Subject: Hand trailer dolly for our tool stores

Hello,

We sell to people who keep small trailers in yards and sheds too tight for a truck. They need a two-wheeled hand dolly with a hitch ball, so that one person can roll and steer a trailer over hard, level ground at walking pace, a few moves a day. We expect to sell 30,000 a year.

It has to carry a tongue weight of 600 lb (2,670 N). People also lean on the handle, so allow 400 N down on the grips at the same time. One and a half times both loads must leave no permanent bend.

The ball has to suit a standard 1-7/8 in (47.6 mm) coupler to SAE J684. Some buyers will fit their own ball with a 3/4 in shank, so the mounting should accept one.

Let go, the dolly must stand by itself, with or without the trailer on it, with the top of the ball 350 to 450 mm above the ground. At full tongue weight, raising the handle from rest should take no more than 120 N, and holding it with the grips 850 mm high no more than 150 N.

It must go through our customers' gates and under their benches: at most 720 mm wide, 1,450 mm long and 570 mm high when parked. One person lifts it into a car, so keep it under 15 kg.

It will be left out in the rain. We ship it as a kit, and buyers finish the assembly with ordinary spanners.

Please send us a proposal.

Regards,
Purchasing, yard and garage equipment

# The design

## Loads on a lever with wheels

The axle is the fulcrum, the ball stands above it and the hands are far behind. The worst case is 2,670 N on the ball with 400 N on the grips and no help from the stand, so each wheel takes 3,070 / 2 = 1,535 N. With the handle at its lowest slope of 18°, 400 N gives 380 N square to it. The bar sits 1,205 mm from the axle, so the moment is 458 N m. Stresses must stay under yield at 1.5 times this.

## How far the ball leans back

The ball's centre is 238 mm from the axle. Hand force is tongue weight times the ball's level offset, divided by the grips' level reach. The lever's own weight, about 20 N at the grips, adds to the lift and helps the hold.

| Lean toward the handle | Lift from rest (limit 120 N) | Hold at 850 mm (limit 150 N) |
|---|---|---|
| 0° | 20 N | 193 N, fails |
| **8°** | **97 N** | **105 N** |
| 12° | 135 N, fails | 59 N |

At 8° the parked ball is 33 mm behind the axle, so the trailer itself holds the dolly down on its stand.

A longer handle would ease the hands. At the 1,450 mm limit the bar could sit at 1,318 mm, but the handle tube would then see 370 MPa at proof load, above its 355 MPa yield. A steeper rest lifts the grips 20 mm per degree and uses up the 570 mm height at about 21°.

## Getting the ball's load to the wheels

A single upright in the middle of the axle would bend it with 1,535 N × 284 mm = 436 N m. In a 27 × 4.5 tube (section modulus 1,551 mm³) that is 281 MPa, or 422 MPa at proof load, before the lever adds anything. So the post is an A of 48 × 6 strip with its feet 147 mm either side of the middle.

- The wheels now bend the axle with 1,535 × 137 = 210 N m.
- Pressing the lever down pushes its middle forward with 3.8 kN, which gives 279 N m over the 294 mm between the feet.
- Together, at right angles, that is 349 N m: 225 MPa, 338 MPa at proof load.

Feet 394 mm apart would raise the lever's share and bring 384 MPa at proof load.

A crossbar ties the legs. The 58 mm between it and the post's top lets the 51.5 mm long ball bolt go in from the side. The 20 mm hole in the top also takes a 3/4 in shank.

## Keeping the handle from prying its joint

The handle must come off for shipping.

| Joint | Result |
|---|---|
| Channel bolted to the axle's bracket only | 426 N m at the rear bracket bolt; about 310 MPa in the channel across that bolt's hole, 470 at proof load: fails |
| **Same channel with a brace up to the crossbar** | post, brace and channel form a triangle; the brace pulls 458 N m / 114 mm = 4.0 kN |

Bracket, connector and handle tube nest with 0.5 mm play a side, so their side walls take the steering moment. The connector alone would see 380 N m under the brace's knee, 386 MPa at proof load. The handle tube therefore runs forward inside it to 105 mm from the axle and shares the moment, leaving the connector about 118 MPa.

The brace is 10 mm thick. If it takes the whole moment, 86 N m / 317 mm³ across its first bolt's hole and the pull make about 300 MPa at proof load. A 6 mm brace would reach about 770 there.

The handle is a 30 mm square tube with a 3 mm wall. At its second bolt hole it sees 354 N m / 1,609 mm³ = 220 MPa, 330 at proof load. A 2 mm wall would reach 447.

## Parking on three points

A bent flat V under the handle meets the ground 455 mm behind the axle. With the trailer on and 400 N on the grips it carries about 1.25 kN. A swivel wheel there would let the dolly roll away when let go.

With the grips at 850 mm the ball is ahead of the axle, so if the handle is let go the tongue drops and the handle flies up. Two front feet, arms of the post's 48 × 6 strip welded outside its legs, stop this. At full load, with the tyres flattened by an estimated 7 mm, they land at a grip height of about 945 mm and still clear the ground by 13 mm at 850. They land 126 mm ahead of the axle and the ball is then 71 mm ahead, so the dolly stands. The feet carry 2,670 × 71 / 126 = 1.5 kN, and the post's legs see 190 N m / 3,732 mm³ = 51 MPa across the axle's holes.

## Wheels that turn separately

Swinging the handle rolls the wheels opposite ways, so each runs on its own two bearings on a fixed stub. The hub's long side faces inward, which puts the outer bearing under the tyre's middle. The stub sees 1,535 N × 55 mm / 400 mm³ = 211 MPa.

The tyre is a bought 6 ply 3.00-4 with inner tube, rated 180 kg at 3.5 bar. With 400 N on the grips, the dolly's own weight and the stand off the ground, each carries about 164 kg, too much for a 4 ply one rated 150. Its rim is two drawn halves bolted back to back, so the beads need no levering over a flange.

## Pieces at 30,000 a year

Dies and moulds pay at this number.

| Piece | Material | Process and what it asks |
|---|---|---|
| Post | S355 | cropped from strip of its own width, pressed, pierced |
| Brace; stand | S355; S235 | pierced, cropped, bent; holes clear of bends |
| Bracket; connector | S235; S355 | progressive die; one thickness, 3 mm |
| Crossbar | S235 | sawn with mitres, drilled; needs flat lands on the legs |
| Axle tube, handle tube; handle bar | S355; S235 | sawn from stock, tubes drilled |
| Stub axles | S355 | turned, cross-drilled |
| Collars; hub flanges, front feet | S235; S355 | pierced and blanked, the feet from the post's strip |
| Rim halves | S355, cold-forming | drawn, then pierced; generous radii |
| Hub tubes | S235 | sawn; both seats bored in one pass after welding |
| Hitch ball | C45 | forged, turned, tapped, chromed |
| Grips | EPDM | moulded over a core |

Base, handle and hubs are MIG welded, then powder coated with the bearing seats masked. Tyres, tubes, bearings, bolts, washers, nuts and split pins are bought.

## Order of assembly

1. Push the axle tube through front feet, post and bracket; add crossbar, stubs and collars; weld and coat.
2. Bolt the ball on the post, holding its bolt from the side and turning the ball by its flats.
3. Slide on the finished wheels; fit washers and split pins. The base ships like this.
4. Bolt the connector under the bracket.
5. Add the handle with its grips, then brace and stand on three long bolts, then the brace's M12 bolt, from below, at the crossbar.

## Check against the brief

- **Rated load with 400 N on the grips:** not yet met. The frame holds by calculation, and the tyres carry about 164 kg each of their 180. The rim still has to be worked out for their 3.5 bar, which pushes its halves apart with about 6.2 kN.
- **1.5 times load, no set:** not yet shown for the rim, which has to be worked out for this load too; met by calculation for the frame, and to be tested. Tube, axle and stub reach 330, 338 and 316 MPa, and the brace about 300 without help from connector and tube, all under 355. The test must confirm it.
- **Coupler and 3/4 in shank:** met; 47.6 mm ball, 20 mm hole.
- **Ball top at rest:** met, 389 mm.
- **Stands by itself:** met at rest, on two tyres and the stand. Let go at 850 mm, met by calculation and to be tested: the front feet land 55 mm ahead of the ball, whose top is then about 374 mm above the ground.
- **Hand force:** met, 97 N from rest and 105 N at 850 mm.
- **Size:** met; 653 wide, 1,342 long, 513 high.
- **Mass:** met; wheels 4.2, base 4.3, lever 4.7, ball and frame bolts 0.9, about 14.1 kg.
- **Rain:** to be tested; coated, zinc-plated or chromed steel, but the stubs' bearing seats are bare and only greased.
- **Kit with ordinary spanners:** not yet met. They fit the six bolts left to the buyer, but can't show the 25 N m that the three long ones need. The wheels' split pins need pliers and the ball a 41 mm spanner, so the base ships with wheels and ball fitted, in a bigger carton.
- **30,000 a year:** the processes suit it.

Weak spots:

- With the grips raised to 1,050 mm the hands would hold about 313 N. At full load the front feet stop the handle at about 945 mm, where it is still about 194 N. A longer handle would ease it, but needs a stronger tube and brace.
- Let go at 850 mm, the loaded handle still flies up about 95 mm before the front feet land. By calculation feet and post bear about seven times their load at rest; the blow itself is still to be tested.
- The grips rest only 498 mm high, so the user stoops.
- The long bolts clamp a hollow tube. 25 N m gives about 12.5 kN; the wall is estimated to dent near 18 kN, still to be tested. That is about 36 N m, easily passed by hand, so each bolt needs a spacer sleeve inside the tube; the sleeves aren't in the model yet.
- The stub's root radius raises its stress locally to an estimated 360 MPa at rated load, about its yield; fatigue there is still to be tested.
- A kerb blow on one wheel is not yet checked. A broken stub drops the tongue, so this sum and the fatigue test come before release.

To the buyer: we won't release the dolly until the rim is worked out for the tyres' pressure and 1.5 times the load, the long bolts have their sleeves, and the kerb sum and every test named above are passed.

design.py (build123d, millimetres) builds the pieces and their assembly, and ends with product, the parts list, where each made piece names the folder of its shop programs. Its other words: bodies: what moves as one, the first standing still; joins: how the copies of a body hold; joints: a tree, each at 0 in the pose drawn; rolls: how it runs on the floor; order: each copy with the way it comes from, and how far; show: about six seconds of the product at work; along: threaded on before the wire is fixed; carries: the load of its use; yearly: how many are made in a year; spec: the ratings, loads, sizes and flows of such a product.

FILE: design.py
"""Hand trailer dolly for 600 lb of tongue weight. It rests on its tyres and its stand; the handle is lifted to roll it."""
import math

from build123d import *


# Stance; the handle's pieces are laid out from the axle's centre, x along the handle
SLOPE = 18  # of the handle, degrees
LEAN = 8  # of the post toward the handle, degrees
TRACK = 568
TONGUE_LOAD, HAND_LOAD = 2670, 400  # N
PLAY, WELD_PLAY = 0.5, 0.2  # a side, between coated pieces that nest and between pieces in a welding jig
HOLE = {8: 9, 10: 11, 12: 13.5, 18: 20}  # clearance holes (ISO 273); the ball's also takes a 3/4 in shank (SAE J684)

# Tyre 3.00-4 with block tread, and its inner tube with a bent valve
TYRE_D, TYRE_W, CROWN_W, CARCASS_R = 260, 85, 16, 34
TREAD_DEPTH, TREAD_BLOCKS = 4, 30
TYRE_WALL, TUBE_WALL, BEAD_GAP = 5, 1.5, 36
SHOULDER_BLOCK = [(0, 18), (9.5, 24), (9.5, TYRE_W), (-9.5, TYRE_W), (-9.5, 24)]
CROWN_BLOCK = [(-10, 5), (-5, 1.5), (5, 1.5), (10, 5), (10, 13), (0, 19), (-10, 13)]
LUG_H = 2  # the shoulder blocks run on down the sidewall as ribbed lugs
SIDE_LUG = [(116, 36.5), (113, 35.5), (112, 39), (106, 41), (104, 40), (103, TYRE_W / 2), (96, TYRE_W / 2)]  # radius, distance from the middle
RIM_LINE, RIM_LINE_R = (68, 34), 1  # a fine rib round each bead: radius, distance from the middle; its height
VALVE_D, VALVE_Z, VALVE_L, VALVE_TILT, VALVE_TURN, CAP_D, CAP_L = 8, 13, 12, 35, 45, 10, 11

# Split rim for the 3.00-4 tyre: bead seat 100, 55 between the flanges
RIM_D, RIM_SEAT_D, RIM_DEPTH, RIM_FLARE = 123, 100, 27.5, 5
RIM_T, RIM_FLOOR_R, RIM_MOUTH_R = 2, 4, 6
RIM_PCD, RIM_BOLTS = 70, 4
VALVE_HOLE, INDEX_HOLE, INDEX_R = 10, 5, 37
WHEEL_TURNS = (2, 145)

# Hub and flanged bearings
HUB_D, HUB_L = 40, 54
HUB_FLANGE_HOLE, RIM_HOLE = HUB_D + 2 * WELD_PLAY, HUB_D + 2 * PLAY
HUB_OUT = 3  # beyond the wheel's middle
HUB_FLANGE_D, HUB_FLANGE_T, HUB_LOBE_R, HUB_WAIST_R = 64, 4, 9, 15
BEARING_BORE, BEARING_D, BEARING_W, BEARING_RING_D = 16, 35, 11, 22
BEARING_LIP_D, BEARING_LIP, BEARING_PROUD = 38, 1.5, 0.5
HUB_BORE = BEARING_D - 0.03  # press fit, bored to 0.01 either way
END_PLAY = 0.5  # at each end of the hub

# Axle: each stub's shoulder butts against the tube's end, and is welded to it all round
AXLE_D = 27
AXLE_WALL, AXLE_HOLE = 4.5, AXLE_D + 0.6
AXLE_DROP = (AXLE_HOLE - AXLE_D) / 2  # the post bears on top of the tube, so its holes lie this much lower
VENT_D, VENT_Y = 4, 190  # in the tube's underside
COLLAR_D, COLLAR_T = 40, 3
COLLAR_Y = TRACK / 2 + HUB_OUT - HUB_L - BEARING_LIP - BEARING_PROUD - END_PLAY  # outer face
SHOULDER_Y = COLLAR_Y - COLLAR_T
SHOULDER_L, WELD_BEVEL = 8, 3
AXLE_L = 2 * (SHOULDER_Y - SHOULDER_L)
PLUG_D, PLUG_L = AXLE_D - 2 * (AXLE_WALL + WELD_PLAY), 25  # centres the stub in the tube and backs the weld
STUB_ROOT_R, COLLAR_BORE = 1.6, 19.5  # the collar keeps the bearing off this radius
STUB_D, STUB_L, STUB_CHAMFER = BEARING_BORE - 0.03, 76, 1  # f8, a greased sliding fit in the 16 mm bearings
WASHER_D, WASHER_BORE, WASHER_T = 38, 17, 2
WASHER_Z = HUB_OUT + BEARING_LIP + BEARING_PROUD + END_PLAY
PIN_HOLE = 4  # for a split pin ISO 1234 4 x 25
PIN_Z = WASHER_Z + WASHER_T + PIN_HOLE / 2
STUB_PIN_Z = TRACK / 2 + PIN_Z - SHOULDER_Y

# A-shaped post; heights from the axle's centre. The rib along each leg stops at a flat land, where the crossbar's mitred end lies
POST_W, POST_T, POST_BEND = 48, 6, 9
POST_H, POST_TOP, POST_SPAN, POST_KNEE, POST_TOE = 188, 58, 300, 24, 35
RIB_CROWN, RIB_ROOT, RIB_ANGLE, RIB_MARGIN, RIB_LAND = 10, 8, 35, 17, 20
CROSSBAR_W, CROSSBAR_T, CROSSBAR_H = 35, 6, 124
LEG_SLOPE = math.atan2(POST_H - POST_KNEE, (POST_SPAN - POST_TOP) / 2)
LEG_L = (POST_H - POST_KNEE) / math.sin(LEG_SLOPE)
LAND_AT = (POST_H - CROSSBAR_H + CROSSBAR_T / 2 - POST_T * math.cos(LEG_SLOPE)) / math.sin(LEG_SLOPE)  # down the leg
RIBS = [(RIB_MARGIN, LAND_AT - RIB_LAND / 2), (LAND_AT + RIB_LAND / 2, LEG_L - RIB_MARGIN)]
CROSSBAR_L = POST_TOP + 2 * (LAND_AT * math.cos(LEG_SLOPE) - POST_T * math.sin(LEG_SLOPE))  # at half its thickness

# Front feet, of the post's strip and outside its legs; they land ahead of the ball if the raised handle is let go
FOOT_L, FOOT_SLOPE = 160, 13  # from the axle's centre to that of the round end; degrees down when parked
FOOT_Y = (POST_SPAN + POST_T) / 2

# Hitch ball for a 1-7/8 in coupler (SAE J684)
BALL_D, BALL_H, BALL_FLAT = 47.6, 72, 20
BALL_Z = BALL_H - math.sqrt(BALL_D ** 2 - BALL_FLAT ** 2) / 2  # centre of the sphere
NECK_D, NECK_R, FLANGE_D, FLANGE_T, FLANGE_CHAMFER = 29, 5, 48, 10, 1
FLANGE_FLATS = 40.5  # for a 41 mm or 1-5/8 in spanner
BALL_THREAD, BALL_PITCH, BALL_THREAD_L, BALL_DRILL_L, BALL_BOLT_L = 18, 2.5, 36, 44, 40

# Handle, and the two channels that nest over it
HANDLE_W, HANDLE_R, HANDLE_TO = 30, 5, 1205
HANDLE_WALL, HANDLE_FROM = 3, 105  # the tube runs on under the brace, and shares the connector's moment
CHANNEL_T, CHANNEL_BEND = 3, 3
BRACKET_TOP, BRACKET_FROM, BRACKET_TO = AXLE_D / 2 + CHANNEL_T, -22, 100  # its web lies on the axle
BRACKET_H = 40
RELIEF_W, RELIEF_IN = 18, 8  # each axle hole runs out through the bend, this far from the side; the weld fills it
CONNECTOR_TO, CONNECTOR_H = 297, HANDLE_W + CHANNEL_T
CONNECTOR_FROM = 32
CONNECTOR_W = HANDLE_W + 2 * (PLAY + CHANNEL_T)
BRACKET_W = CONNECTOR_W + 2 * (PLAY + CHANNEL_T)
CONNECTOR_TOP = BRACKET_TOP - CHANNEL_T
HANDLE_TOP = CONNECTOR_TOP - CHANNEL_T
HANDLE_Z, HANDLE_BOTTOM = HANDLE_TOP - HANDLE_W / 2, HANDLE_TOP - HANDLE_W
BRACKET_BOLTS, HANDLE_BOLTS = (52, 84), (235, 275, 515)
CONNECTOR_BOLTS = BRACKET_BOLTS + HANDLE_BOLTS[:2]
BAR_D = 22
BAR_WALL, BAR_L = 2, 216
NOTCH_D = BAR_D + 0.25  # seats the bar in the side walls; top and bottom leave a root gap of 1
GRIP_FROM, GRIP_L, GRIP_D, GRIP_END_D, GRIP_BEAD = 19, 100, 29, 25, 4
GRIP_BORE = BAR_D - 1.6  # as moulded; it is stretched over the bar
GRIP_DEPTH = BAR_L / 2 - GRIP_FROM

# Brace and stand
BRACE_W, BRACE_T, BRACE_BEND, BRACE_KNEE = 30, 10, 14, 205
BRACE_NOSE, BRACE_TAB = 17, 30  # before and behind its front hole
STAND_W, STAND_T, STAND_BEND, STAND_TAB_END, STAND_TAB = 25, 4, 4, 15, 19
STAND_X, STAND_PITCH = (HANDLE_BOLTS[1] + HANDLE_BOLTS[2]) / 2, HANDLE_BOLTS[2] - HANDLE_BOLTS[1]

# Fasteners by thread
FLATS = {8: 13, 10: 16, 12: 18, 18: 27}
HEAD_H = {8: 5.3, 10: 6.4, 12: 7.5, 18: 11.5}
NUT_H = {8: 6.8, 10: 8.4, 12: 10.8}
LOCK_WASHER = {10: (10.2, 18.1, 2.2), 12: (12.2, 21.1, 2.5), 18: (18.2, 29.4, 3.5)}  # DIN 127 B
RIM_WASHER = (8.4, 16, 1.6)
SPLIT_PIN_OPENED_D = 3.6  # diameter over both legs
SPLIT_PIN_OPENED_L = 25  # length from the eye's foot to the end of the short leg
SPLIT_PIN_OPENED_C = 7.1  # width of the eye
SPLIT_PIN_OPENED_B = 8  # height of the eye
SPLIT_PIN_OPENED_A = 4  # the long leg beyond the short one
SPLIT_PIN_OPENED_PIN = 16  # diameter of the pin or bolt that it goes through
SPLIT_PIN_OPENED_OPEN = 60  # angle by which each leg is bent

AXLE = Location((0, 0, TYRE_D / 2))
HANDLE = AXLE * Rot(0, -SLOPE, 0)
POST = AXLE * Rot(0, LEAN, 0)
UP = (Align.CENTER, Align.CENTER, Align.MIN)
DOWN = (Align.CENTER, Align.CENTER, Align.MAX)


def bent_strip(points, thickness, bend):
    """The edge of a strip whose middle line runs through points, with inside radius bend."""
    with BuildSketch() as edge:
        with BuildLine():
            FilletPolyline(points, radius=bend + thickness / 2)
        trace(line_width=thickness)
    return edge.sketch


def rib_form(inset, length):
    """A rib with round ends, running from the origin along y."""
    crown, root, reach = RIB_CROWN + POST_T - inset, RIB_ROOT + inset, RIB_CROWN + POST_T + RIB_ROOT
    wide, high = reach * math.sin(math.radians(RIB_ANGLE)), reach * (1 - math.cos(math.radians(RIB_ANGLE)))
    with BuildPart() as rib:
        with BuildSketch(Plane.XZ):
            with BuildLine():
                arc = JernArc((0, high), (1, 0), crown, -RIB_ANGLE)
                JernArc(arc @ 1, arc % 1, root, RIB_ANGLE)
                Polyline((wide, 0), (0, 0), (0, high))
            make_face()
        revolve(axis=Axis.Z, revolution_arc=-180)
        extrude(rib.faces().filter_by(Plane.XZ), length / 2 - wide, dir=(0, 1, 0))
        mirror(about=Plane.XZ.offset(wide - length / 2))
    return Pos(0, wide, -inset) * rib.part


def post_form(inset, width):
    """All that lies under the post's outer face (inset 0) or its inner face (inset POST_T), with the ribs."""
    top = (POST_TOP / 2 - inset * math.tan(LEG_SLOPE / 2), POST_H - inset)
    knee = (POST_SPAN / 2 - inset, POST_KNEE - inset * math.tan(math.pi / 4 - LEG_SLOPE / 2))
    half = [top, knee, (knee[0], -POST_TOE)]
    legs = [Rot(0, 0, side) * Pos(0, POST_TOP / 2, POST_H) * Rot(-math.degrees(LEG_SLOPE), 0, 0) for side in (0, 180)]
    with BuildPart() as form:
        with BuildSketch(Plane.YZ) as outline:
            Polygon(*half[::-1], *[(-y, z) for y, z in half], align=None)
            fillet(outline.vertices().filter_by_position(Axis.Y, 0, POST_H), POST_BEND + POST_T - inset)
        extrude(amount=width / 2, both=True)
        for start, end in RIBS:
            with Locations([leg * Pos(0, start, 0) for leg in legs]):
                add(rib_form(inset, end - start))
    return form.part


def make_post():
    with BuildPart() as post:
        add(post_form(0, POST_W))
        add(post_form(POST_T, POST_W), mode=Mode.SUBTRACT)
        with Locations((0, 0, -AXLE_DROP)):
            Cylinder(AXLE_HOLE / 2, 2 * POST_SPAN, rotation=(90, 0, 0), mode=Mode.SUBTRACT)
        with Locations((0, 0, POST_H)):
            Hole(HOLE[BALL_THREAD] / 2, 2 * POST_T)
    return post.part


def make_crossbar():
    with BuildPart() as crossbar:
        with BuildSketch(Plane.YZ):
            Trapezoid(CROSSBAR_L + CROSSBAR_T / math.tan(LEG_SLOPE), CROSSBAR_T, math.degrees(LEG_SLOPE))
        extrude(amount=CROSSBAR_W / 2, both=True)
        Hole(HOLE[12] / 2)
    return crossbar.part


def make_front_foot():
    """An arm that runs forward from the axle's centre."""
    with BuildPart() as foot:
        with BuildSketch(Plane.XZ):
            with Locations((-FOOT_L / 2, 0)):
                SlotCenterToCenter(FOOT_L, POST_W)
            Circle(AXLE_D / 2 + WELD_PLAY, mode=Mode.SUBTRACT)
        extrude(amount=POST_T / 2, both=True)
    return foot.part


def make_axle_tube():
    with BuildPart() as tube:
        with BuildSketch(Plane.XZ):
            Circle(AXLE_D / 2)
            Circle(AXLE_D / 2 - AXLE_WALL, mode=Mode.SUBTRACT)
        extrude(amount=AXLE_L / 2, both=True)
        with Locations((0, VENT_Y, 0)):
            Cylinder(VENT_D / 2, AXLE_D, align=DOWN, mode=Mode.SUBTRACT)
    return tube.part


def make_stub_axle():
    plug, shoulder, journal, end = PLUG_D / 2, AXLE_D / 2, STUB_D / 2, -SHOULDER_L - PLUG_L
    with BuildPart() as stub:
        with BuildSketch(Plane.XZ) as outline:
            Polygon((0, end), (plug, end), (plug, -SHOULDER_L), (shoulder, -SHOULDER_L), (shoulder, 0), (journal, 0), (journal, STUB_L), (0, STUB_L), align=None)
            chamfer([outline.vertices().sort_by_distance(at)[0] for at in ((plug, end), (journal, STUB_L))], STUB_CHAMFER)
            chamfer(outline.vertices().sort_by_distance((shoulder, -SHOULDER_L))[0], WELD_BEVEL)
            fillet(outline.vertices().sort_by_distance((journal, 0))[0], STUB_ROOT_R)
        revolve(axis=Axis.Z)
        with Locations((0, 0, STUB_PIN_Z)):
            Cylinder(PIN_HOLE / 2, 2 * STUB_D, rotation=(90, 0, 0), mode=Mode.SUBTRACT)
    return stub.part


def make_washer(bore, outside, thickness):
    with BuildPart() as washer:
        Cylinder(outside / 2, thickness, align=UP)
        Hole(bore / 2)
    return washer.part


def make_collar():
    return make_washer(COLLAR_BORE, COLLAR_D, COLLAR_T)


def channel_line(width, height):
    y, z = (width - CHANNEL_T) / 2, -CHANNEL_T / 2
    return [(-y, -height), (-y, z), (y, z), (y, -height)]


def channel(width, height, start, end, bolts):
    """Open downward, its top on z = 0."""
    with BuildPart() as part:
        with BuildSketch(Plane.YZ.offset(start)):
            add(bent_strip(channel_line(width, height), CHANNEL_T, CHANNEL_BEND))
        extrude(amount=end - start)
        with Locations([(x, 0) for x in bolts]):
            Hole(HOLE[10] / 2)
    return part.part


def make_bracket():
    with BuildPart() as bracket:
        add(channel(BRACKET_W, BRACKET_H, BRACKET_FROM, BRACKET_TO, BRACKET_BOLTS))
        with BuildSketch(Plane.XZ.offset(BRACKET_W / 2), Plane.XZ.offset(RELIEF_IN - BRACKET_W / 2)):
            Rectangle(RELIEF_W, 2 * BRACKET_TOP)
            with Locations((0, -BRACKET_TOP)):
                Circle(AXLE_HOLE / 2)
        extrude(amount=-RELIEF_IN, mode=Mode.SUBTRACT)
    return bracket.part


def make_connector():
    return channel(CONNECTOR_W, CONNECTOR_H, CONNECTOR_FROM, CONNECTOR_TO, CONNECTOR_BOLTS)


# The brace's front tab lies under the crossbar, its rear end on the connector
BRACE_EYE = Rot(0, SLOPE + LEAN, 0) * Pos(0, 0, CROSSBAR_H - CROSSBAR_T - BRACE_T / 2)
BRACE_LINE = [*[(p.X, p.Z) for p in ((BRACE_EYE * Pos(x, 0, 0)).position for x in (-BRACE_NOSE, BRACE_TAB))],
              (BRACE_KNEE, CONNECTOR_TOP + BRACE_T / 2), (CONNECTOR_TO, CONNECTOR_TOP + BRACE_T / 2)]


def make_brace():
    with BuildPart() as brace:
        with BuildSketch(Plane.XZ):
            add(bent_strip(BRACE_LINE, BRACE_T, BRACE_BEND))
        extrude(amount=BRACE_W / 2, both=True)
        with Locations(BRACE_EYE):
            Hole(HOLE[12] / 2, BRACE_T)
        with Locations([(x, 0, CONNECTOR_TOP + BRACE_T / 2) for x in HANDLE_BOLTS[:2]]):
            Hole(HOLE[10] / 2, BRACE_T)
    return brace.part


def stand_line():
    """The stand's middle line, deep enough for its round foot to meet the ground."""
    slope, half, radius = math.radians(SLOPE), STAND_PITCH / 2 - STAND_TAB, STAND_BEND + STAND_T / 2
    drop = (TYRE_D / 2 + STAND_X * math.sin(slope) - STAND_BEND - STAND_T) / math.cos(slope) + HANDLE_BOTTOM - STAND_T / 2
    splay = math.atan2(half, drop) - math.asin(radius / math.hypot(half, drop))
    end, z = STAND_PITCH / 2 + STAND_TAB_END, -STAND_T / 2
    return [(-end, z), (-half, z), (0, z - half / math.tan(splay)), (half, z), (end, z)]


def make_stand():
    with BuildPart() as stand:
        with BuildSketch(Plane.XZ):
            add(bent_strip(stand_line(), STAND_T, STAND_BEND))
        extrude(amount=STAND_W / 2, both=True)
        with GridLocations(STAND_PITCH, 0, 2, 1):
            Hole(HOLE[10] / 2, 2 * STAND_T)
    return stand.part


def make_handle_tube():
    with BuildPart() as tube:
        with BuildSketch(Plane.YZ.offset(HANDLE_FROM)):
            RectangleRounded(HANDLE_W, HANDLE_W, HANDLE_R)
            RectangleRounded(HANDLE_W - 2 * HANDLE_WALL, HANDLE_W - 2 * HANDLE_WALL, HANDLE_R - HANDLE_WALL, mode=Mode.SUBTRACT)
        extrude(amount=HANDLE_TO - HANDLE_FROM)
        with Locations([(x, 0) for x in HANDLE_BOLTS]):
            Hole(HOLE[10] / 2)
        with Locations((HANDLE_TO, 0)):
            Cylinder(NOTCH_D / 2, 2 * HANDLE_W, rotation=(90, 0, 0), mode=Mode.SUBTRACT)
    return tube.part


def make_handle_bar():
    with BuildPart() as bar:
        with BuildSketch(Plane.XZ):
            Circle(BAR_D / 2)
            Circle(BAR_D / 2 - BAR_WALL, mode=Mode.SUBTRACT)
        extrude(amount=BAR_L / 2, both=True)
    return bar.part


def make_grip():
    neck, nose = GRIP_END_D / 2, GRIP_L - GRIP_DEPTH
    with BuildPart() as grip:
        with BuildSketch(Plane.XZ):
            with BuildLine():
                Polyline((0, GRIP_L), (0, GRIP_DEPTH), (GRIP_BORE / 2, GRIP_DEPTH), (GRIP_BORE / 2, 0), (neck, 0))
                ThreePointArc((neck, 0), (neck + 0.45 * GRIP_BEAD, GRIP_BEAD / 2), (neck, GRIP_BEAD))
                barrel = ThreePointArc((neck, GRIP_BEAD), (GRIP_D / 2, GRIP_L / 2), (neck + 0.5, GRIP_DEPTH))
                end = TangentArc(barrel @ 1, (neck - nose / 2, GRIP_L - 1), tangent=barrel % 1)
                TangentArc((0, GRIP_L), end @ 1, tangent=(1, 0))
            make_face()
        revolve(axis=Axis.Z)
    return grip.part


def ball_outline():
    with BuildSketch() as outline:
        with Locations((0, BALL_Z)):
            Circle(BALL_D / 2)
        Rectangle(NECK_D, BALL_Z, align=UP[1:])
        Rectangle(FLANGE_D, FLANGE_T, align=UP[1:])
        Rectangle(FLANGE_D, BALL_H, align=(Align.MIN, Align.MIN), mode=Mode.INTERSECT)
        fillet([v for v in outline.vertices() if abs(v.X - NECK_D / 2) < 0.01], NECK_R)
        chamfer([v for v in outline.vertices() if abs(v.X - FLANGE_D / 2) < 0.01], FLANGE_CHAMFER)
    return outline.sketch


def make_ball():
    drill = BALL_THREAD - BALL_PITCH
    with BuildPart() as ball:
        with BuildSketch(Plane.XZ):
            add(ball_outline())
            Rectangle(BALL_THREAD, 2 * BALL_THREAD_L, mode=Mode.SUBTRACT)
            Polygon((0, 0), (drill / 2, 0), (drill / 2, BALL_DRILL_L), (0, BALL_DRILL_L + drill / 2 * math.tan(math.radians(20))), align=None, mode=Mode.SUBTRACT)
        revolve(axis=Axis.Z)
        with GridLocations(0, FLANGE_FLATS + FLANGE_D, 1, 2):
            Box(FLANGE_D, FLANGE_D, FLANGE_T, align=UP, mode=Mode.SUBTRACT)
    return ball.part


def rim_form(inset, reach):
    """Half section of all that lies within the rim's tyre side (inset 0) or its open side (inset RIM_T), out to radius reach."""
    flare, wall = math.radians(RIM_FLARE), RIM_SEAT_D / 2 - inset
    edge = RIM_DEPTH + inset / math.cos(flare)
    with BuildSketch() as form:
        Polygon((0, inset), (wall, inset), (wall, edge - inset * math.tan(flare)), (reach, edge + (reach - RIM_SEAT_D / 2) * math.tan(flare)),
                (reach, TYRE_W), (0, TYRE_W), align=None)
        fillet(form.vertices().sort_by_distance((wall, 0))[0], RIM_FLOOR_R + RIM_T - inset)
        fillet(form.vertices().sort_by_distance((wall, edge))[0], RIM_MOUTH_R + inset)
    return form.sketch


def rim_half():
    with BuildPart() as rim:
        with BuildSketch(Plane.XZ):
            add(rim_form(0, RIM_D / 2))
            add(rim_form(RIM_T, RIM_D / 2), mode=Mode.SUBTRACT)
        revolve(axis=Axis.Z)
        Hole(RIM_HOLE / 2)
        with PolarLocations(RIM_PCD / 2, RIM_BOLTS):
            Hole(HOLE[8] / 2)
    return rim.part

def make_outer_rim():
    with BuildPart() as rim:
        add(rim_half())
        with Locations(Rot(0, 0, VALVE_TURN) * Pos(RIM_SEAT_D / 2, 0, VALVE_Z) * Rot(0, 90, 0)):
            Hole(VALVE_HOLE / 2, 3 * RIM_T)
    return rim.part


def make_inner_rim():
    with BuildPart() as rim:
        add(rim_half())
        with PolarLocations(INDEX_R, 1, VALVE_TURN):
            Hole(INDEX_HOLE / 2)
    return rim.part


def make_hub_tube():
    return make_washer(HUB_BORE, HUB_D, HUB_L)


def make_hub_flange():
    with BuildPart() as flange:
        with BuildSketch() as outline:
            Circle(HUB_FLANGE_D / 2)
            with PolarLocations(RIM_PCD / 2, RIM_BOLTS):
                Circle(HUB_LOBE_R)
            fillet([v for v in outline.vertices() if abs(Vector(v).length - HUB_FLANGE_D / 2) < 0.01], HUB_WAIST_R)
            Circle(HUB_FLANGE_HOLE / 2, mode=Mode.SUBTRACT)
            with PolarLocations(RIM_PCD / 2, RIM_BOLTS):
                Circle(HOLE[8] / 2, mode=Mode.SUBTRACT)
        extrude(amount=HUB_FLANGE_T)
    return flange.part


def carcass_section(inset):
    """The tyre's section without its tread, inset from the outside."""
    heel = RIM_SEAT_D / 2 + TREAD_DEPTH + inset
    with BuildSketch() as section:
        with Locations((heel, 0)):
            RectangleRounded(TYRE_D / 2 - TREAD_DEPTH - inset - heel, TYRE_W - 2 * (LUG_H + inset), CARCASS_R - inset, align=(Align.MIN, Align.CENTER))
    return section.sketch


def air_section(inset):
    """The room in the tyre, down to the rim between the beads."""
    with BuildSketch() as section:
        add(carcass_section(TYRE_WALL + inset))
        with Locations((RIM_SEAT_D / 2 + inset, 0)):
            Rectangle(CARCASS_R, BEAD_GAP - 2 * inset, align=(Align.MIN, Align.CENTER))
    return section.sketch

def make_tyre():
    with BuildPart() as blocks:
        for turn, outline in ((0, SHOULDER_BLOCK), (180 / TREAD_BLOCKS, CROWN_BLOCK)):
            with BuildSketch(Plane.YZ.rotated((0, 0, turn)).offset(RIM_D / 2)):
                Polygon(*outline, align=None)
                mirror(about=Plane.XZ)
            extrude(amount=TYRE_D)
        with BuildSketch(Plane.XZ):
            with BuildLine():
                crown = Line((TYRE_D / 2, 0), (TYRE_D / 2, CROWN_W / 2))
                TangentArc(crown @ 1, SIDE_LUG[0], tangent=(0, 1))
                Polyline(*SIDE_LUG, (SIDE_LUG[-1][0], 0), crown @ 0)
            make_face()
            mirror(about=Plane.XZ)
            add(carcass_section(TYRE_WALL / 2), mode=Mode.SUBTRACT)
        revolve(axis=Axis.Z, mode=Mode.INTERSECT)
    with BuildPart() as tyre:
        with BuildSketch(Plane.XZ):
            add(carcass_section(0))
            with Locations((RIM_SEAT_D / 2, 0)):
                Rectangle(CARCASS_R, 2 * (RIM_DEPTH + TYRE_WALL), align=(Align.MIN, Align.CENTER))  # beads
            with Locations(RIM_LINE, (RIM_LINE[0], -RIM_LINE[1])):
                Circle(RIM_LINE_R)
            room = rim_form(0, RIM_D / 2 + 0.5)
            add([air_section(0), room, room.mirror(Plane.XZ)], mode=Mode.SUBTRACT)
        revolve(axis=Axis.Z)
        with PolarLocations(0, TREAD_BLOCKS):
            add(blocks.part)
    return tyre.part


def make_inner_tube():
    with BuildLine(Plane.XZ) as stem:
        root = Line((RIM_SEAT_D / 2 + 1, VALVE_Z), (RIM_SEAT_D / 2 - RIM_T - 1, VALVE_Z))
        JernArc(root @ 1, (-1, 0), VALVE_D, -VALVE_TILT)
    path = stem.wires()[0]
    with BuildPart() as tube:
        with BuildSketch(Plane.XZ):
            add(air_section(0.1))
            add(air_section(TUBE_WALL), mode=Mode.SUBTRACT)
        revolve(axis=Axis.Z)
        with BuildSketch(Plane(path @ 0, z_dir=path % 0)):
            Circle(VALVE_D / 2)
        sweep(path=path)
        with Locations(Plane(path @ 1, z_dir=path % 1)):
            Cylinder(VALVE_D / 2, VALVE_L, align=UP)
            with Locations((0, 0, VALVE_L)):
                Cylinder(CAP_D / 2, CAP_L, align=UP)
    return tube.part


def make_bearing_outer():
    with BuildPart() as ring:
        Cylinder(BEARING_LIP_D / 2, BEARING_LIP, align=UP)
        Cylinder(BEARING_D / 2, BEARING_W - BEARING_LIP, align=DOWN)
        Hole(BEARING_RING_D / 2 + 0.1)
    return ring.part


def make_bearing_inner():
    with BuildPart() as ring:
        with Locations((0, 0, BEARING_LIP + BEARING_PROUD)):
            Cylinder(BEARING_RING_D / 2, BEARING_W + BEARING_PROUD, align=DOWN)
        Hole(BEARING_BORE / 2)
    return ring.part


def make_split_pin_opened_pin():
    gap = 0.01 * SPLIT_PIN_OPENED_D  # half the play between the legs
    r = (SPLIT_PIN_OPENED_C - SPLIT_PIN_OPENED_D) / 2 + gap  # inside of the eye
    h = SPLIT_PIN_OPENED_B - SPLIT_PIN_OPENED_C / 2  # its centre
    r_foot = (h * h + gap * gap - r * r) / (2 * (r - gap))
    x, z = (r_foot + gap) * r / (r_foot + r), r_foot * h / (r_foot + r)
    with BuildPart() as pin:
        for side, length in ((1, SPLIT_PIN_OPENED_L + SPLIT_PIN_OPENED_A), (-1, SPLIT_PIN_OPENED_L)):
            with BuildSketch() as section:  # half-round wire, the flat inside
                Circle(SPLIT_PIN_OPENED_D / 2)
                with Locations((side * (gap - SPLIT_PIN_OPENED_D), 0)):
                    Rectangle(2 * SPLIT_PIN_OPENED_D, 2 * SPLIT_PIN_OPENED_D, mode=Mode.SUBTRACT)
            bend, turn = SPLIT_PIN_OPENED_D, math.radians(SPLIT_PIN_OPENED_OPEN)
            x_bent, z_bent = side * (gap + bend - bend * math.cos(turn)), -SPLIT_PIN_OPENED_PIN - bend * math.sin(turn)
            tail = length - SPLIT_PIN_OPENED_PIN - bend * turn
            with BuildLine(Plane.XZ) as leg:
                Line((side * gap, 0), (side * gap, -SPLIT_PIN_OPENED_PIN))
                TangentArc((side * gap, -SPLIT_PIN_OPENED_PIN), (x_bent, z_bent), tangent=(0, -1))
                Line((x_bent, z_bent), (x_bent + side * tail * math.sin(turn), z_bent - tail * math.cos(turn)))
            sweep(section.sketch, path=leg.line)
        with BuildLine(Plane.XZ) as eye_line:
            foot = TangentArc((-gap, 0), (-x, z), tangent=(0, 1))
            eye = TangentArc((-x, z), (x, z), tangent=foot % 1)
            TangentArc((x, z), (gap, 0), tangent=eye % 1)
        sweep(section.sketch, path=eye_line.line)
    return pin.part


def hexagon(d, height):
    with BuildPart() as part:
        with BuildSketch():
            RegularPolygon(FLATS[d] / 2, 6, major_radius=False)
        extrude(amount=height)
        with BuildSketch(Plane.XZ) as blank:
            Rectangle(0.6 * FLATS[d], height, align=(Align.MIN, Align.MIN))
            chamfer(blank.vertices().group_by(Axis.X)[-1], 0.1 * FLATS[d] - 0.05)
        revolve(axis=Axis.Z, mode=Mode.INTERSECT)
    return part.part


def make_bolt(d, length):
    with BuildPart() as bolt:
        Cylinder(d / 2, length, align=DOWN)
        chamfer(bolt.edges().sort_by(Axis.Z)[0], 0.6)
        add(hexagon(d, HEAD_H[d]))
    return bolt.part


def make_nut(d, collar=0):
    with BuildPart() as nut:
        add(hexagon(d, NUT_H[d]))
        if collar:  # holds the nylon insert
            with Locations((0, 0, NUT_H[d])):
                Cone(0.47 * FLATS[d], 0.4 * FLATS[d], collar, align=UP)
        Hole(d / 2)
    return nut.part


def make_lock_washer(d):
    bore, outside, thickness = LOCK_WASHER[d]
    with BuildPart() as washer:
        add(make_washer(bore, outside, thickness))
        with Locations(Location((outside / 2, 0, thickness / 2), (30, 0, 0))):
            Box(outside / 2, 0.5, 4 * thickness, mode=Mode.SUBTRACT)
    return washer.part


FLIP = Rot(180, 0, 0)
SIDES = [AXLE * Rot(90, 0, 0), AXLE * Rot(-90, 0, 0)]  # z points outward along the axle
WHEELS = [side * Pos(0, 0, TRACK / 2) * Rot(0, 0, 180 + turn) for side, turn in zip(SIDES, WHEEL_TURNS)]
BEARINGS = [wheel * end for wheel in WHEELS for end in (Pos(0, 0, HUB_OUT), Pos(0, 0, HUB_OUT - HUB_L) * FLIP)]
RIM_HOLES = [wheel * hole for wheel in WHEELS for hole in PolarLocations(RIM_PCD / 2, RIM_BOLTS)]
RIM_BACK = Pos(0, 0, -RIM_T - HUB_FLANGE_T) * FLIP
NUT_SEATS = [*[HANDLE * Pos(x, 0, HANDLE_TOP) * FLIP for x in BRACKET_BOLTS],
             *[HANDLE * Pos(x, 0, HANDLE_BOTTOM - tab) * FLIP for x, tab in zip(HANDLE_BOLTS, (0, STAND_T, STAND_T))]]
BRACE_SEAT = POST * Pos(0, 0, CROSSBAR_H - CROSSBAR_T - BRACE_T) * FLIP
BALL_SEAT = POST * Pos(0, 0, POST_H - POST_T) * FLIP
BAR = HANDLE * Pos(HANDLE_TO, 0, HANDLE_Z)

if __name__ == "__main__":
    stub, collar, front_foot, grip = make_stub_axle(), make_collar(), make_front_foot(), make_grip()
    tyre, inner_tube, outer_rim, inner_rim = make_tyre(), make_inner_tube(), make_outer_rim(), make_inner_rim()
    hub_tube, hub_flange, bearing_outer, bearing_inner = make_hub_tube(), make_hub_flange(), make_bearing_outer(), make_bearing_inner()
    rim_bolt, rim_washer, rim_nut = make_bolt(8, 25), make_washer(*RIM_WASHER), make_nut(8, collar=2.4)
    wheel_washer, split_pin = make_washer(WASHER_BORE, WASHER_D, WASHER_T), make_split_pin_opened_pin()
    short_bolt, lock_washer, nut = make_bolt(10, 20), make_lock_washer(10), make_nut(10)
    assembly = Compound(children=[
        POST * make_post(),  # Post-1
        POST * Pos(0, 0, CROSSBAR_H - CROSSBAR_T / 2) * make_crossbar(),  # Crossbar-1
        POST * make_axle_tube(),  # Axle tube-1
        *[side * Pos(0, 0, SHOULDER_Y) * stub for side in SIDES],  # Stub axle
        *[side * Pos(0, 0, SHOULDER_Y) * collar for side in SIDES],  # Collar
        *[AXLE * Pos(0, y, 0) * Rot(0, -FOOT_SLOPE, 0) * front_foot for y in (-FOOT_Y, FOOT_Y)],  # Front foot
        HANDLE * Pos(0, 0, BRACKET_TOP) * make_bracket(),  # Bracket-1
        HANDLE * Pos(0, 0, CONNECTOR_TOP) * make_connector(),  # Connector-1
        HANDLE * make_brace(),  # Brace-1
        HANDLE * Pos(STAND_X, 0, HANDLE_BOTTOM) * make_stand(),  # Stand-1
        HANDLE * Pos(0, 0, HANDLE_Z) * make_handle_tube(),  # Handle tube-1
        BAR * make_handle_bar(),  # Handle bar-1
        *[BAR * Rot(turn, 0, 0) * Pos(0, 0, GRIP_FROM) * grip for turn in (90, -90)],  # Grip
        POST * Pos(0, 0, POST_H) * make_ball(),  # Hitch ball-1
        BALL_SEAT * make_lock_washer(18),  # Ball lock washer-1
        BALL_SEAT * Pos(0, 0, LOCK_WASHER[18][2]) * make_bolt(18, BALL_BOLT_L),  # Ball bolt-1
        BRACE_SEAT * make_bolt(12, 35),  # Brace bolt-1
        POST * Pos(0, 0, CROSSBAR_H) * make_lock_washer(12),  # Brace lock washer-1
        POST * Pos(0, 0, CROSSBAR_H + LOCK_WASHER[12][2]) * make_nut(12),  # Brace nut-1
        *[HANDLE * Pos(x, 0, BRACKET_TOP) * short_bolt for x in BRACKET_BOLTS],  # Bracket bolt
        HANDLE * Pos(HANDLE_BOLTS[0], 0, CONNECTOR_TOP + BRACE_T) * make_bolt(10, 60),  # Handle bolt-1
        HANDLE * Pos(HANDLE_BOLTS[1], 0, CONNECTOR_TOP + BRACE_T) * make_bolt(10, 65),  # Long handle bolt-1
        HANDLE * Pos(HANDLE_BOLTS[2], 0, HANDLE_TOP) * make_bolt(10, 50),  # Stand bolt-1
        *[seat * lock_washer for seat in NUT_SEATS],  # Lock washer
        *[seat * Pos(0, 0, LOCK_WASHER[10][2]) * nut for seat in NUT_SEATS],  # Nut
        *[wheel * tyre for wheel in WHEELS],  # Tyre
        *[wheel * Rot(0, 0, VALVE_TURN) * inner_tube for wheel in WHEELS],  # Inner tube
        *[wheel * outer_rim for wheel in WHEELS],  # Outer rim
        *[wheel * FLIP * inner_rim for wheel in WHEELS],  # Inner rim
        *[wheel * Pos(0, 0, HUB_OUT - HUB_L) * hub_tube for wheel in WHEELS],  # Hub tube
        *[wheel * Pos(0, 0, -RIM_T) * FLIP * hub_flange for wheel in WHEELS],  # Hub flange
        *[place * bearing_outer for place in BEARINGS],  # Bearing outer ring
        *[place * bearing_inner for place in BEARINGS],  # Bearing inner ring
        *[hole * Pos(0, 0, RIM_T) * rim_bolt for hole in RIM_HOLES],  # Rim bolt
        *[hole * RIM_BACK * rim_washer for hole in RIM_HOLES],  # Rim washer
        *[hole * RIM_BACK * Pos(0, 0, RIM_WASHER[2]) * rim_nut for hole in RIM_HOLES],  # Rim nut
        *[side * Pos(0, 0, TRACK / 2 + WASHER_Z) * wheel_washer for side in SIDES],  # Wheel washer
        *[AXLE * Pos(0, side * (TRACK / 2 + PIN_Z), BEARING_BORE / 2) * split_pin for side in (-1, 1)],  # Split pin
    ])


def made(folder, material, finish="black paint"):
    return {"folder": folder, "material": material, "finish": finish}


def bought(name, grams, material="mild steel", finish="zinc steel", **more):
    return {"bought": name, "material": material, "finish": finish, "grams": grams, **more}


def copies(name, *numbers):
    return [f"{name}-{n}" for n in numbers]


def put(names, way=None, travel=0):
    return {"put": names, "from": list(way), "travel": travel} if way else {"put": names}


def rim_set(name, n):
    return copies(name, *range(RIM_BOLTS * (n - 1) + 1, RIM_BOLTS * n + 1))


def wheel_body(n):
    return [*[f"{name}-{n}" for name in ("Tyre", "Inner tube", "Outer rim", "Inner rim", "Hub tube", "Hub flange")],
            *copies("Bearing outer ring", 2 * n - 1, 2 * n), *rim_set("Rim bolt", n), *rim_set("Rim washer", n), *rim_set("Rim nut", n)]


def wheel_steps(n, out):
    """The hub is welded, bored and coated before its bearings go in; the tyre is pumped up once the rim's nuts are tight."""
    hub = [put([f"Hub tube-{n}"]), put([f"Hub flange-{n}"], out, 20),
           *[put([f"Bearing outer ring-{k}", f"Bearing inner ring-{k}"], way, 20) for k, way in ((2 * n - 1, out), (2 * n, -out))]]
    return [{"group": f"hub {n}", "steps": hub},
            {"group": f"wheel {n}", "steps": [
                put([f"Tyre-{n}", f"Inner tube-{n}"]), put([f"Outer rim-{n}"], out, 60), put([f"Inner rim-{n}"], -out, 60), put([f"@hub {n}"], -out, 60),
                put(rim_set("Rim bolt", n), out, 70), put(rim_set("Rim washer", n), -out, 60), put(rim_set("Rim nut", n), -out, 60)]},
            put([f"@wheel {n}"], out, 130), put([f"Wheel washer-{n}"], out, 50), put([f"Split pin-{n}"], (0, 0, 1), 30)]


S235 = "mild steel S235"
S355 = "structural steel S355"  # bent and drawn pieces are of the cold-forming grade S355MC
TYRE = "block-tread tyre 3.00-4 with inner tube and bent valve, 260 x 85, 6 ply, 3.5 bar, 180 kg"
BEARING = "flanged ball bearing 16 x 35 x 11, sealed"
NEAR, FAR = Vector(0, -1, 0), Vector(0, 1, 0)
ABOVE, ALONG = Plane(HANDLE).z_dir, Plane(HANDLE).x_dir
POST_UP, POST_BACK = Plane(POST).z_dir, Plane(POST).x_dir

product = {
    "name": "Trailer dolly, 600 lb",
    "yearly": 30000,
    "pieces": {
        "Post": made("post", S355),
        "Crossbar": made("crossbar", S235),
        "Axle tube": made("axle_tube", S355),
        "Stub axle": made("stub_axle", S355),
        "Collar": made("collar", S235),
        "Front foot": made("front_foot", S355),
        "Bracket": made("bracket", S235),
        "Connector": made("connector", S355),
        "Brace": made("brace", S355),
        "Stand": made("stand", S235),
        "Handle tube": made("handle_tube", S355),
        "Handle bar": made("handle_bar", S235),
        "Grip": made("grip", "rubber EPDM", "black rubber"),
        "Hitch ball": made("hitch_ball", "steel C45", "chrome"),
        "Outer rim": made("outer_rim", S355, "white paint"),
        "Inner rim": made("inner_rim", S355, "white paint"),
        "Hub tube": made("hub_tube", S235, "white paint"),
        "Hub flange": made("hub_flange", S355, "white paint"),
        "Tyre": bought(TYRE, 1000, "rubber", "black rubber"),
        "Inner tube": bought(TYRE, 180, "butyl rubber", "black rubber", flexible=True),
        "Bearing outer ring": bought(BEARING, 32, "bearing steel", "steel"),
        "Bearing inner ring": bought(BEARING, 14, "bearing steel", "steel"),
        "Ball bolt": bought("hexagon bolt M18 x 40, class 8.8", 125, "bolt steel 23MnB4",
                            threads=[{"male": True, "d": BALL_THREAD, "pitch": BALL_PITCH, "from": [0, 0, 0], "to": [0, 0, -BALL_BOLT_L]}]),
        "Ball lock washer": bought("spring lock washer M18, DIN 127 B, 18.2 x 29.4 x 3.5", 11, "spring steel"),
        "Brace bolt": {"bought": "ISO4017 M12x35"},
        "Brace lock washer": bought("spring lock washer M12, DIN 127 B, 12.2 x 21.1 x 2.5", 4, "spring steel"),
        "Brace nut": {"bought": "ISO4032 M12"},
        "Bracket bolt": {"bought": "ISO4017 M10x20"},
        "Handle bolt": {"bought": "ISO4017 M10x60"},
        "Long handle bolt": {"bought": "ISO4017 M10x65"},
        "Stand bolt": {"bought": "ISO4017 M10x50"},
        "Lock washer": bought("spring lock washer M10, DIN 127 B, 10.2 x 18.1 x 2.2", 2.6, "spring steel"),
        "Nut": {"bought": "ISO4032 M10"},
        "Rim bolt": {"bought": "ISO4017 M8x25"},
        "Rim washer": {"bought": "ISO7089 M8"},
        "Rim nut": {"bought": "ISO7040 M8"},
        "Wheel washer": bought("flat washer 17 x 38 x 2, zinc-plated steel", 14),
        "Split pin": bought("opened split pin ISO1234 4 x 25, in 16 mm pin, zinc-plated steel", 3, set=True),  # its legs are spread after fitting
    },
    "bodies": {"frame": ["Post-1"], "near wheel": wheel_body(1), "far wheel": wheel_body(2)},
    "joins": [  # all welds are MIG, all round on stubs, collars, crossbar and front feet; their beads are not drawn
        *[[name, "Axle tube-1", "weld"] for name in ("Post-1", "Bracket-1", *copies("Stub axle", 1, 2))],
        *[[f"Collar-{n}", f"Stub axle-{n}", "weld"] for n in (1, 2)],
        ["Crossbar-1", "Post-1", "weld"],
        *[[f"Front foot-{n}", name, "weld"] for n in (1, 2) for name in ("Axle tube-1", "Post-1")],
        ["Handle bar-1", "Handle tube-1", "weld"],  # on all four walls: it seals the tube's raised end and buries its cut edges
        *[[f"Split pin-{n}", f"Stub axle-{n}", "linked"] for n in (1, 2)],  # loose in its cross hole, kept by its eye and spread legs
        *[[name, "Handle bar-1", "press"] for name in copies("Grip", 1, 2)],
        *[[f"Hub flange-{n}", f"Hub tube-{n}", "weld"] for n in (1, 2)],
        *[[name, f"Hub tube-{n}", "press"] for n in (1, 2) for name in copies("Bearing outer ring", 2 * n - 1, 2 * n)],
    ],
    "joints": [{"name": name, "type": "hinge", "on": "frame", "moves": name, "at": list(wheel.position), "axis": [0, 1, 0]}
               for name, wheel in zip(("near wheel", "far wheel"), WHEELS)],
    "rolls": {"along": [1, 0, 0], "wheels": [["near wheel", "Tyre-1"], ["far wheel", "Tyre-2"]]},
    "order": [  # post, bracket and front feet lie in the welding jig, and the axle tube is pushed through them
        put(["Post-1", "Bracket-1"]),
        put(["Front foot-1"], NEAR, 50), put(["Front foot-2"], FAR, 50),
        put(["Axle tube-1"], NEAR, AXLE_L),
        put(["Crossbar-1"], -POST_BACK, 50),
        put(["Stub axle-1"], NEAR, 50), put(["Stub axle-2"], FAR, 50),
        put(["Collar-1"], NEAR, 90), put(["Collar-2"], FAR, 90),
        # the base is coated here; the ball's bolt is then held from the side in a ring spanner, and the ball is tightened on it by its flats
        {"group": "ball bolt", "steps": [put(["Ball bolt-1"]), put(["Ball lock washer-1"], POST_UP, 50)]},
        {"put": ["@ball bolt"], "path": [list(-POST_UP * 37), list(-POST_BACK * 50)]},
        put(["Hitch ball-1"], POST_UP, 40),
        *wheel_steps(1, NEAR), *wheel_steps(2, FAR),  # the base ships like this; the buyer does the rest
        put(["Connector-1"], ALONG, 80),
        put(copies("Bracket bolt", 1, 2), ABOVE, 30), put(copies("Lock washer", 1, 2), -ABOVE, 45), put(copies("Nut", 1, 2), -ABOVE, 45),
        {"group": "handle", "steps": [put(["Handle tube-1"]), put(["Handle bar-1"], ALONG, 30),
                                      put(["Grip-1"], NEAR, 100), put(["Grip-2"], FAR, 100)]},  # the grips go on after the coat
        put(["@handle"], -ABOVE, 40),
        put(["Brace-1"], FAR, 40),
        put(["Handle bolt-1", "Long handle bolt-1", "Stand bolt-1"], ABOVE, 70),
        put(["Stand-1"], -ABOVE, 30),
        put(copies("Lock washer", 3, 4, 5), -ABOVE, 30), put(copies("Nut", 3, 4, 5), -ABOVE, 30),  # 25 N m, as they clamp the hollow tube
        put(["Brace bolt-1"], -POST_UP, 40),  # from below, as the ball's bolt leaves too little room above
        {"put": ["Brace lock washer-1"], "path": [list(POST_UP * 20), list(-POST_BACK * 50)]},
        {"put": ["Brace nut-1"], "path": [list(POST_UP * 20), list(-POST_BACK * 50)]},
    ],
    "show": [{"move": {"roll": 800}, "seconds": 3}, {"move": {"roll": 0}, "seconds": 3}],
    "carries": [{"on": ["Hitch ball-1"], "newtons": TONGUE_LOAD}],
    "spec": {"size": [1340, 655, 515],
             "loads": [{"on": "Hitch ball-1", "newtons": TONGUE_LOAD, "way": [0, 0, -1]}, {"on": "Handle bar-1", "newtons": HAND_LOAD, "way": [0, 0, -1]}]},
}
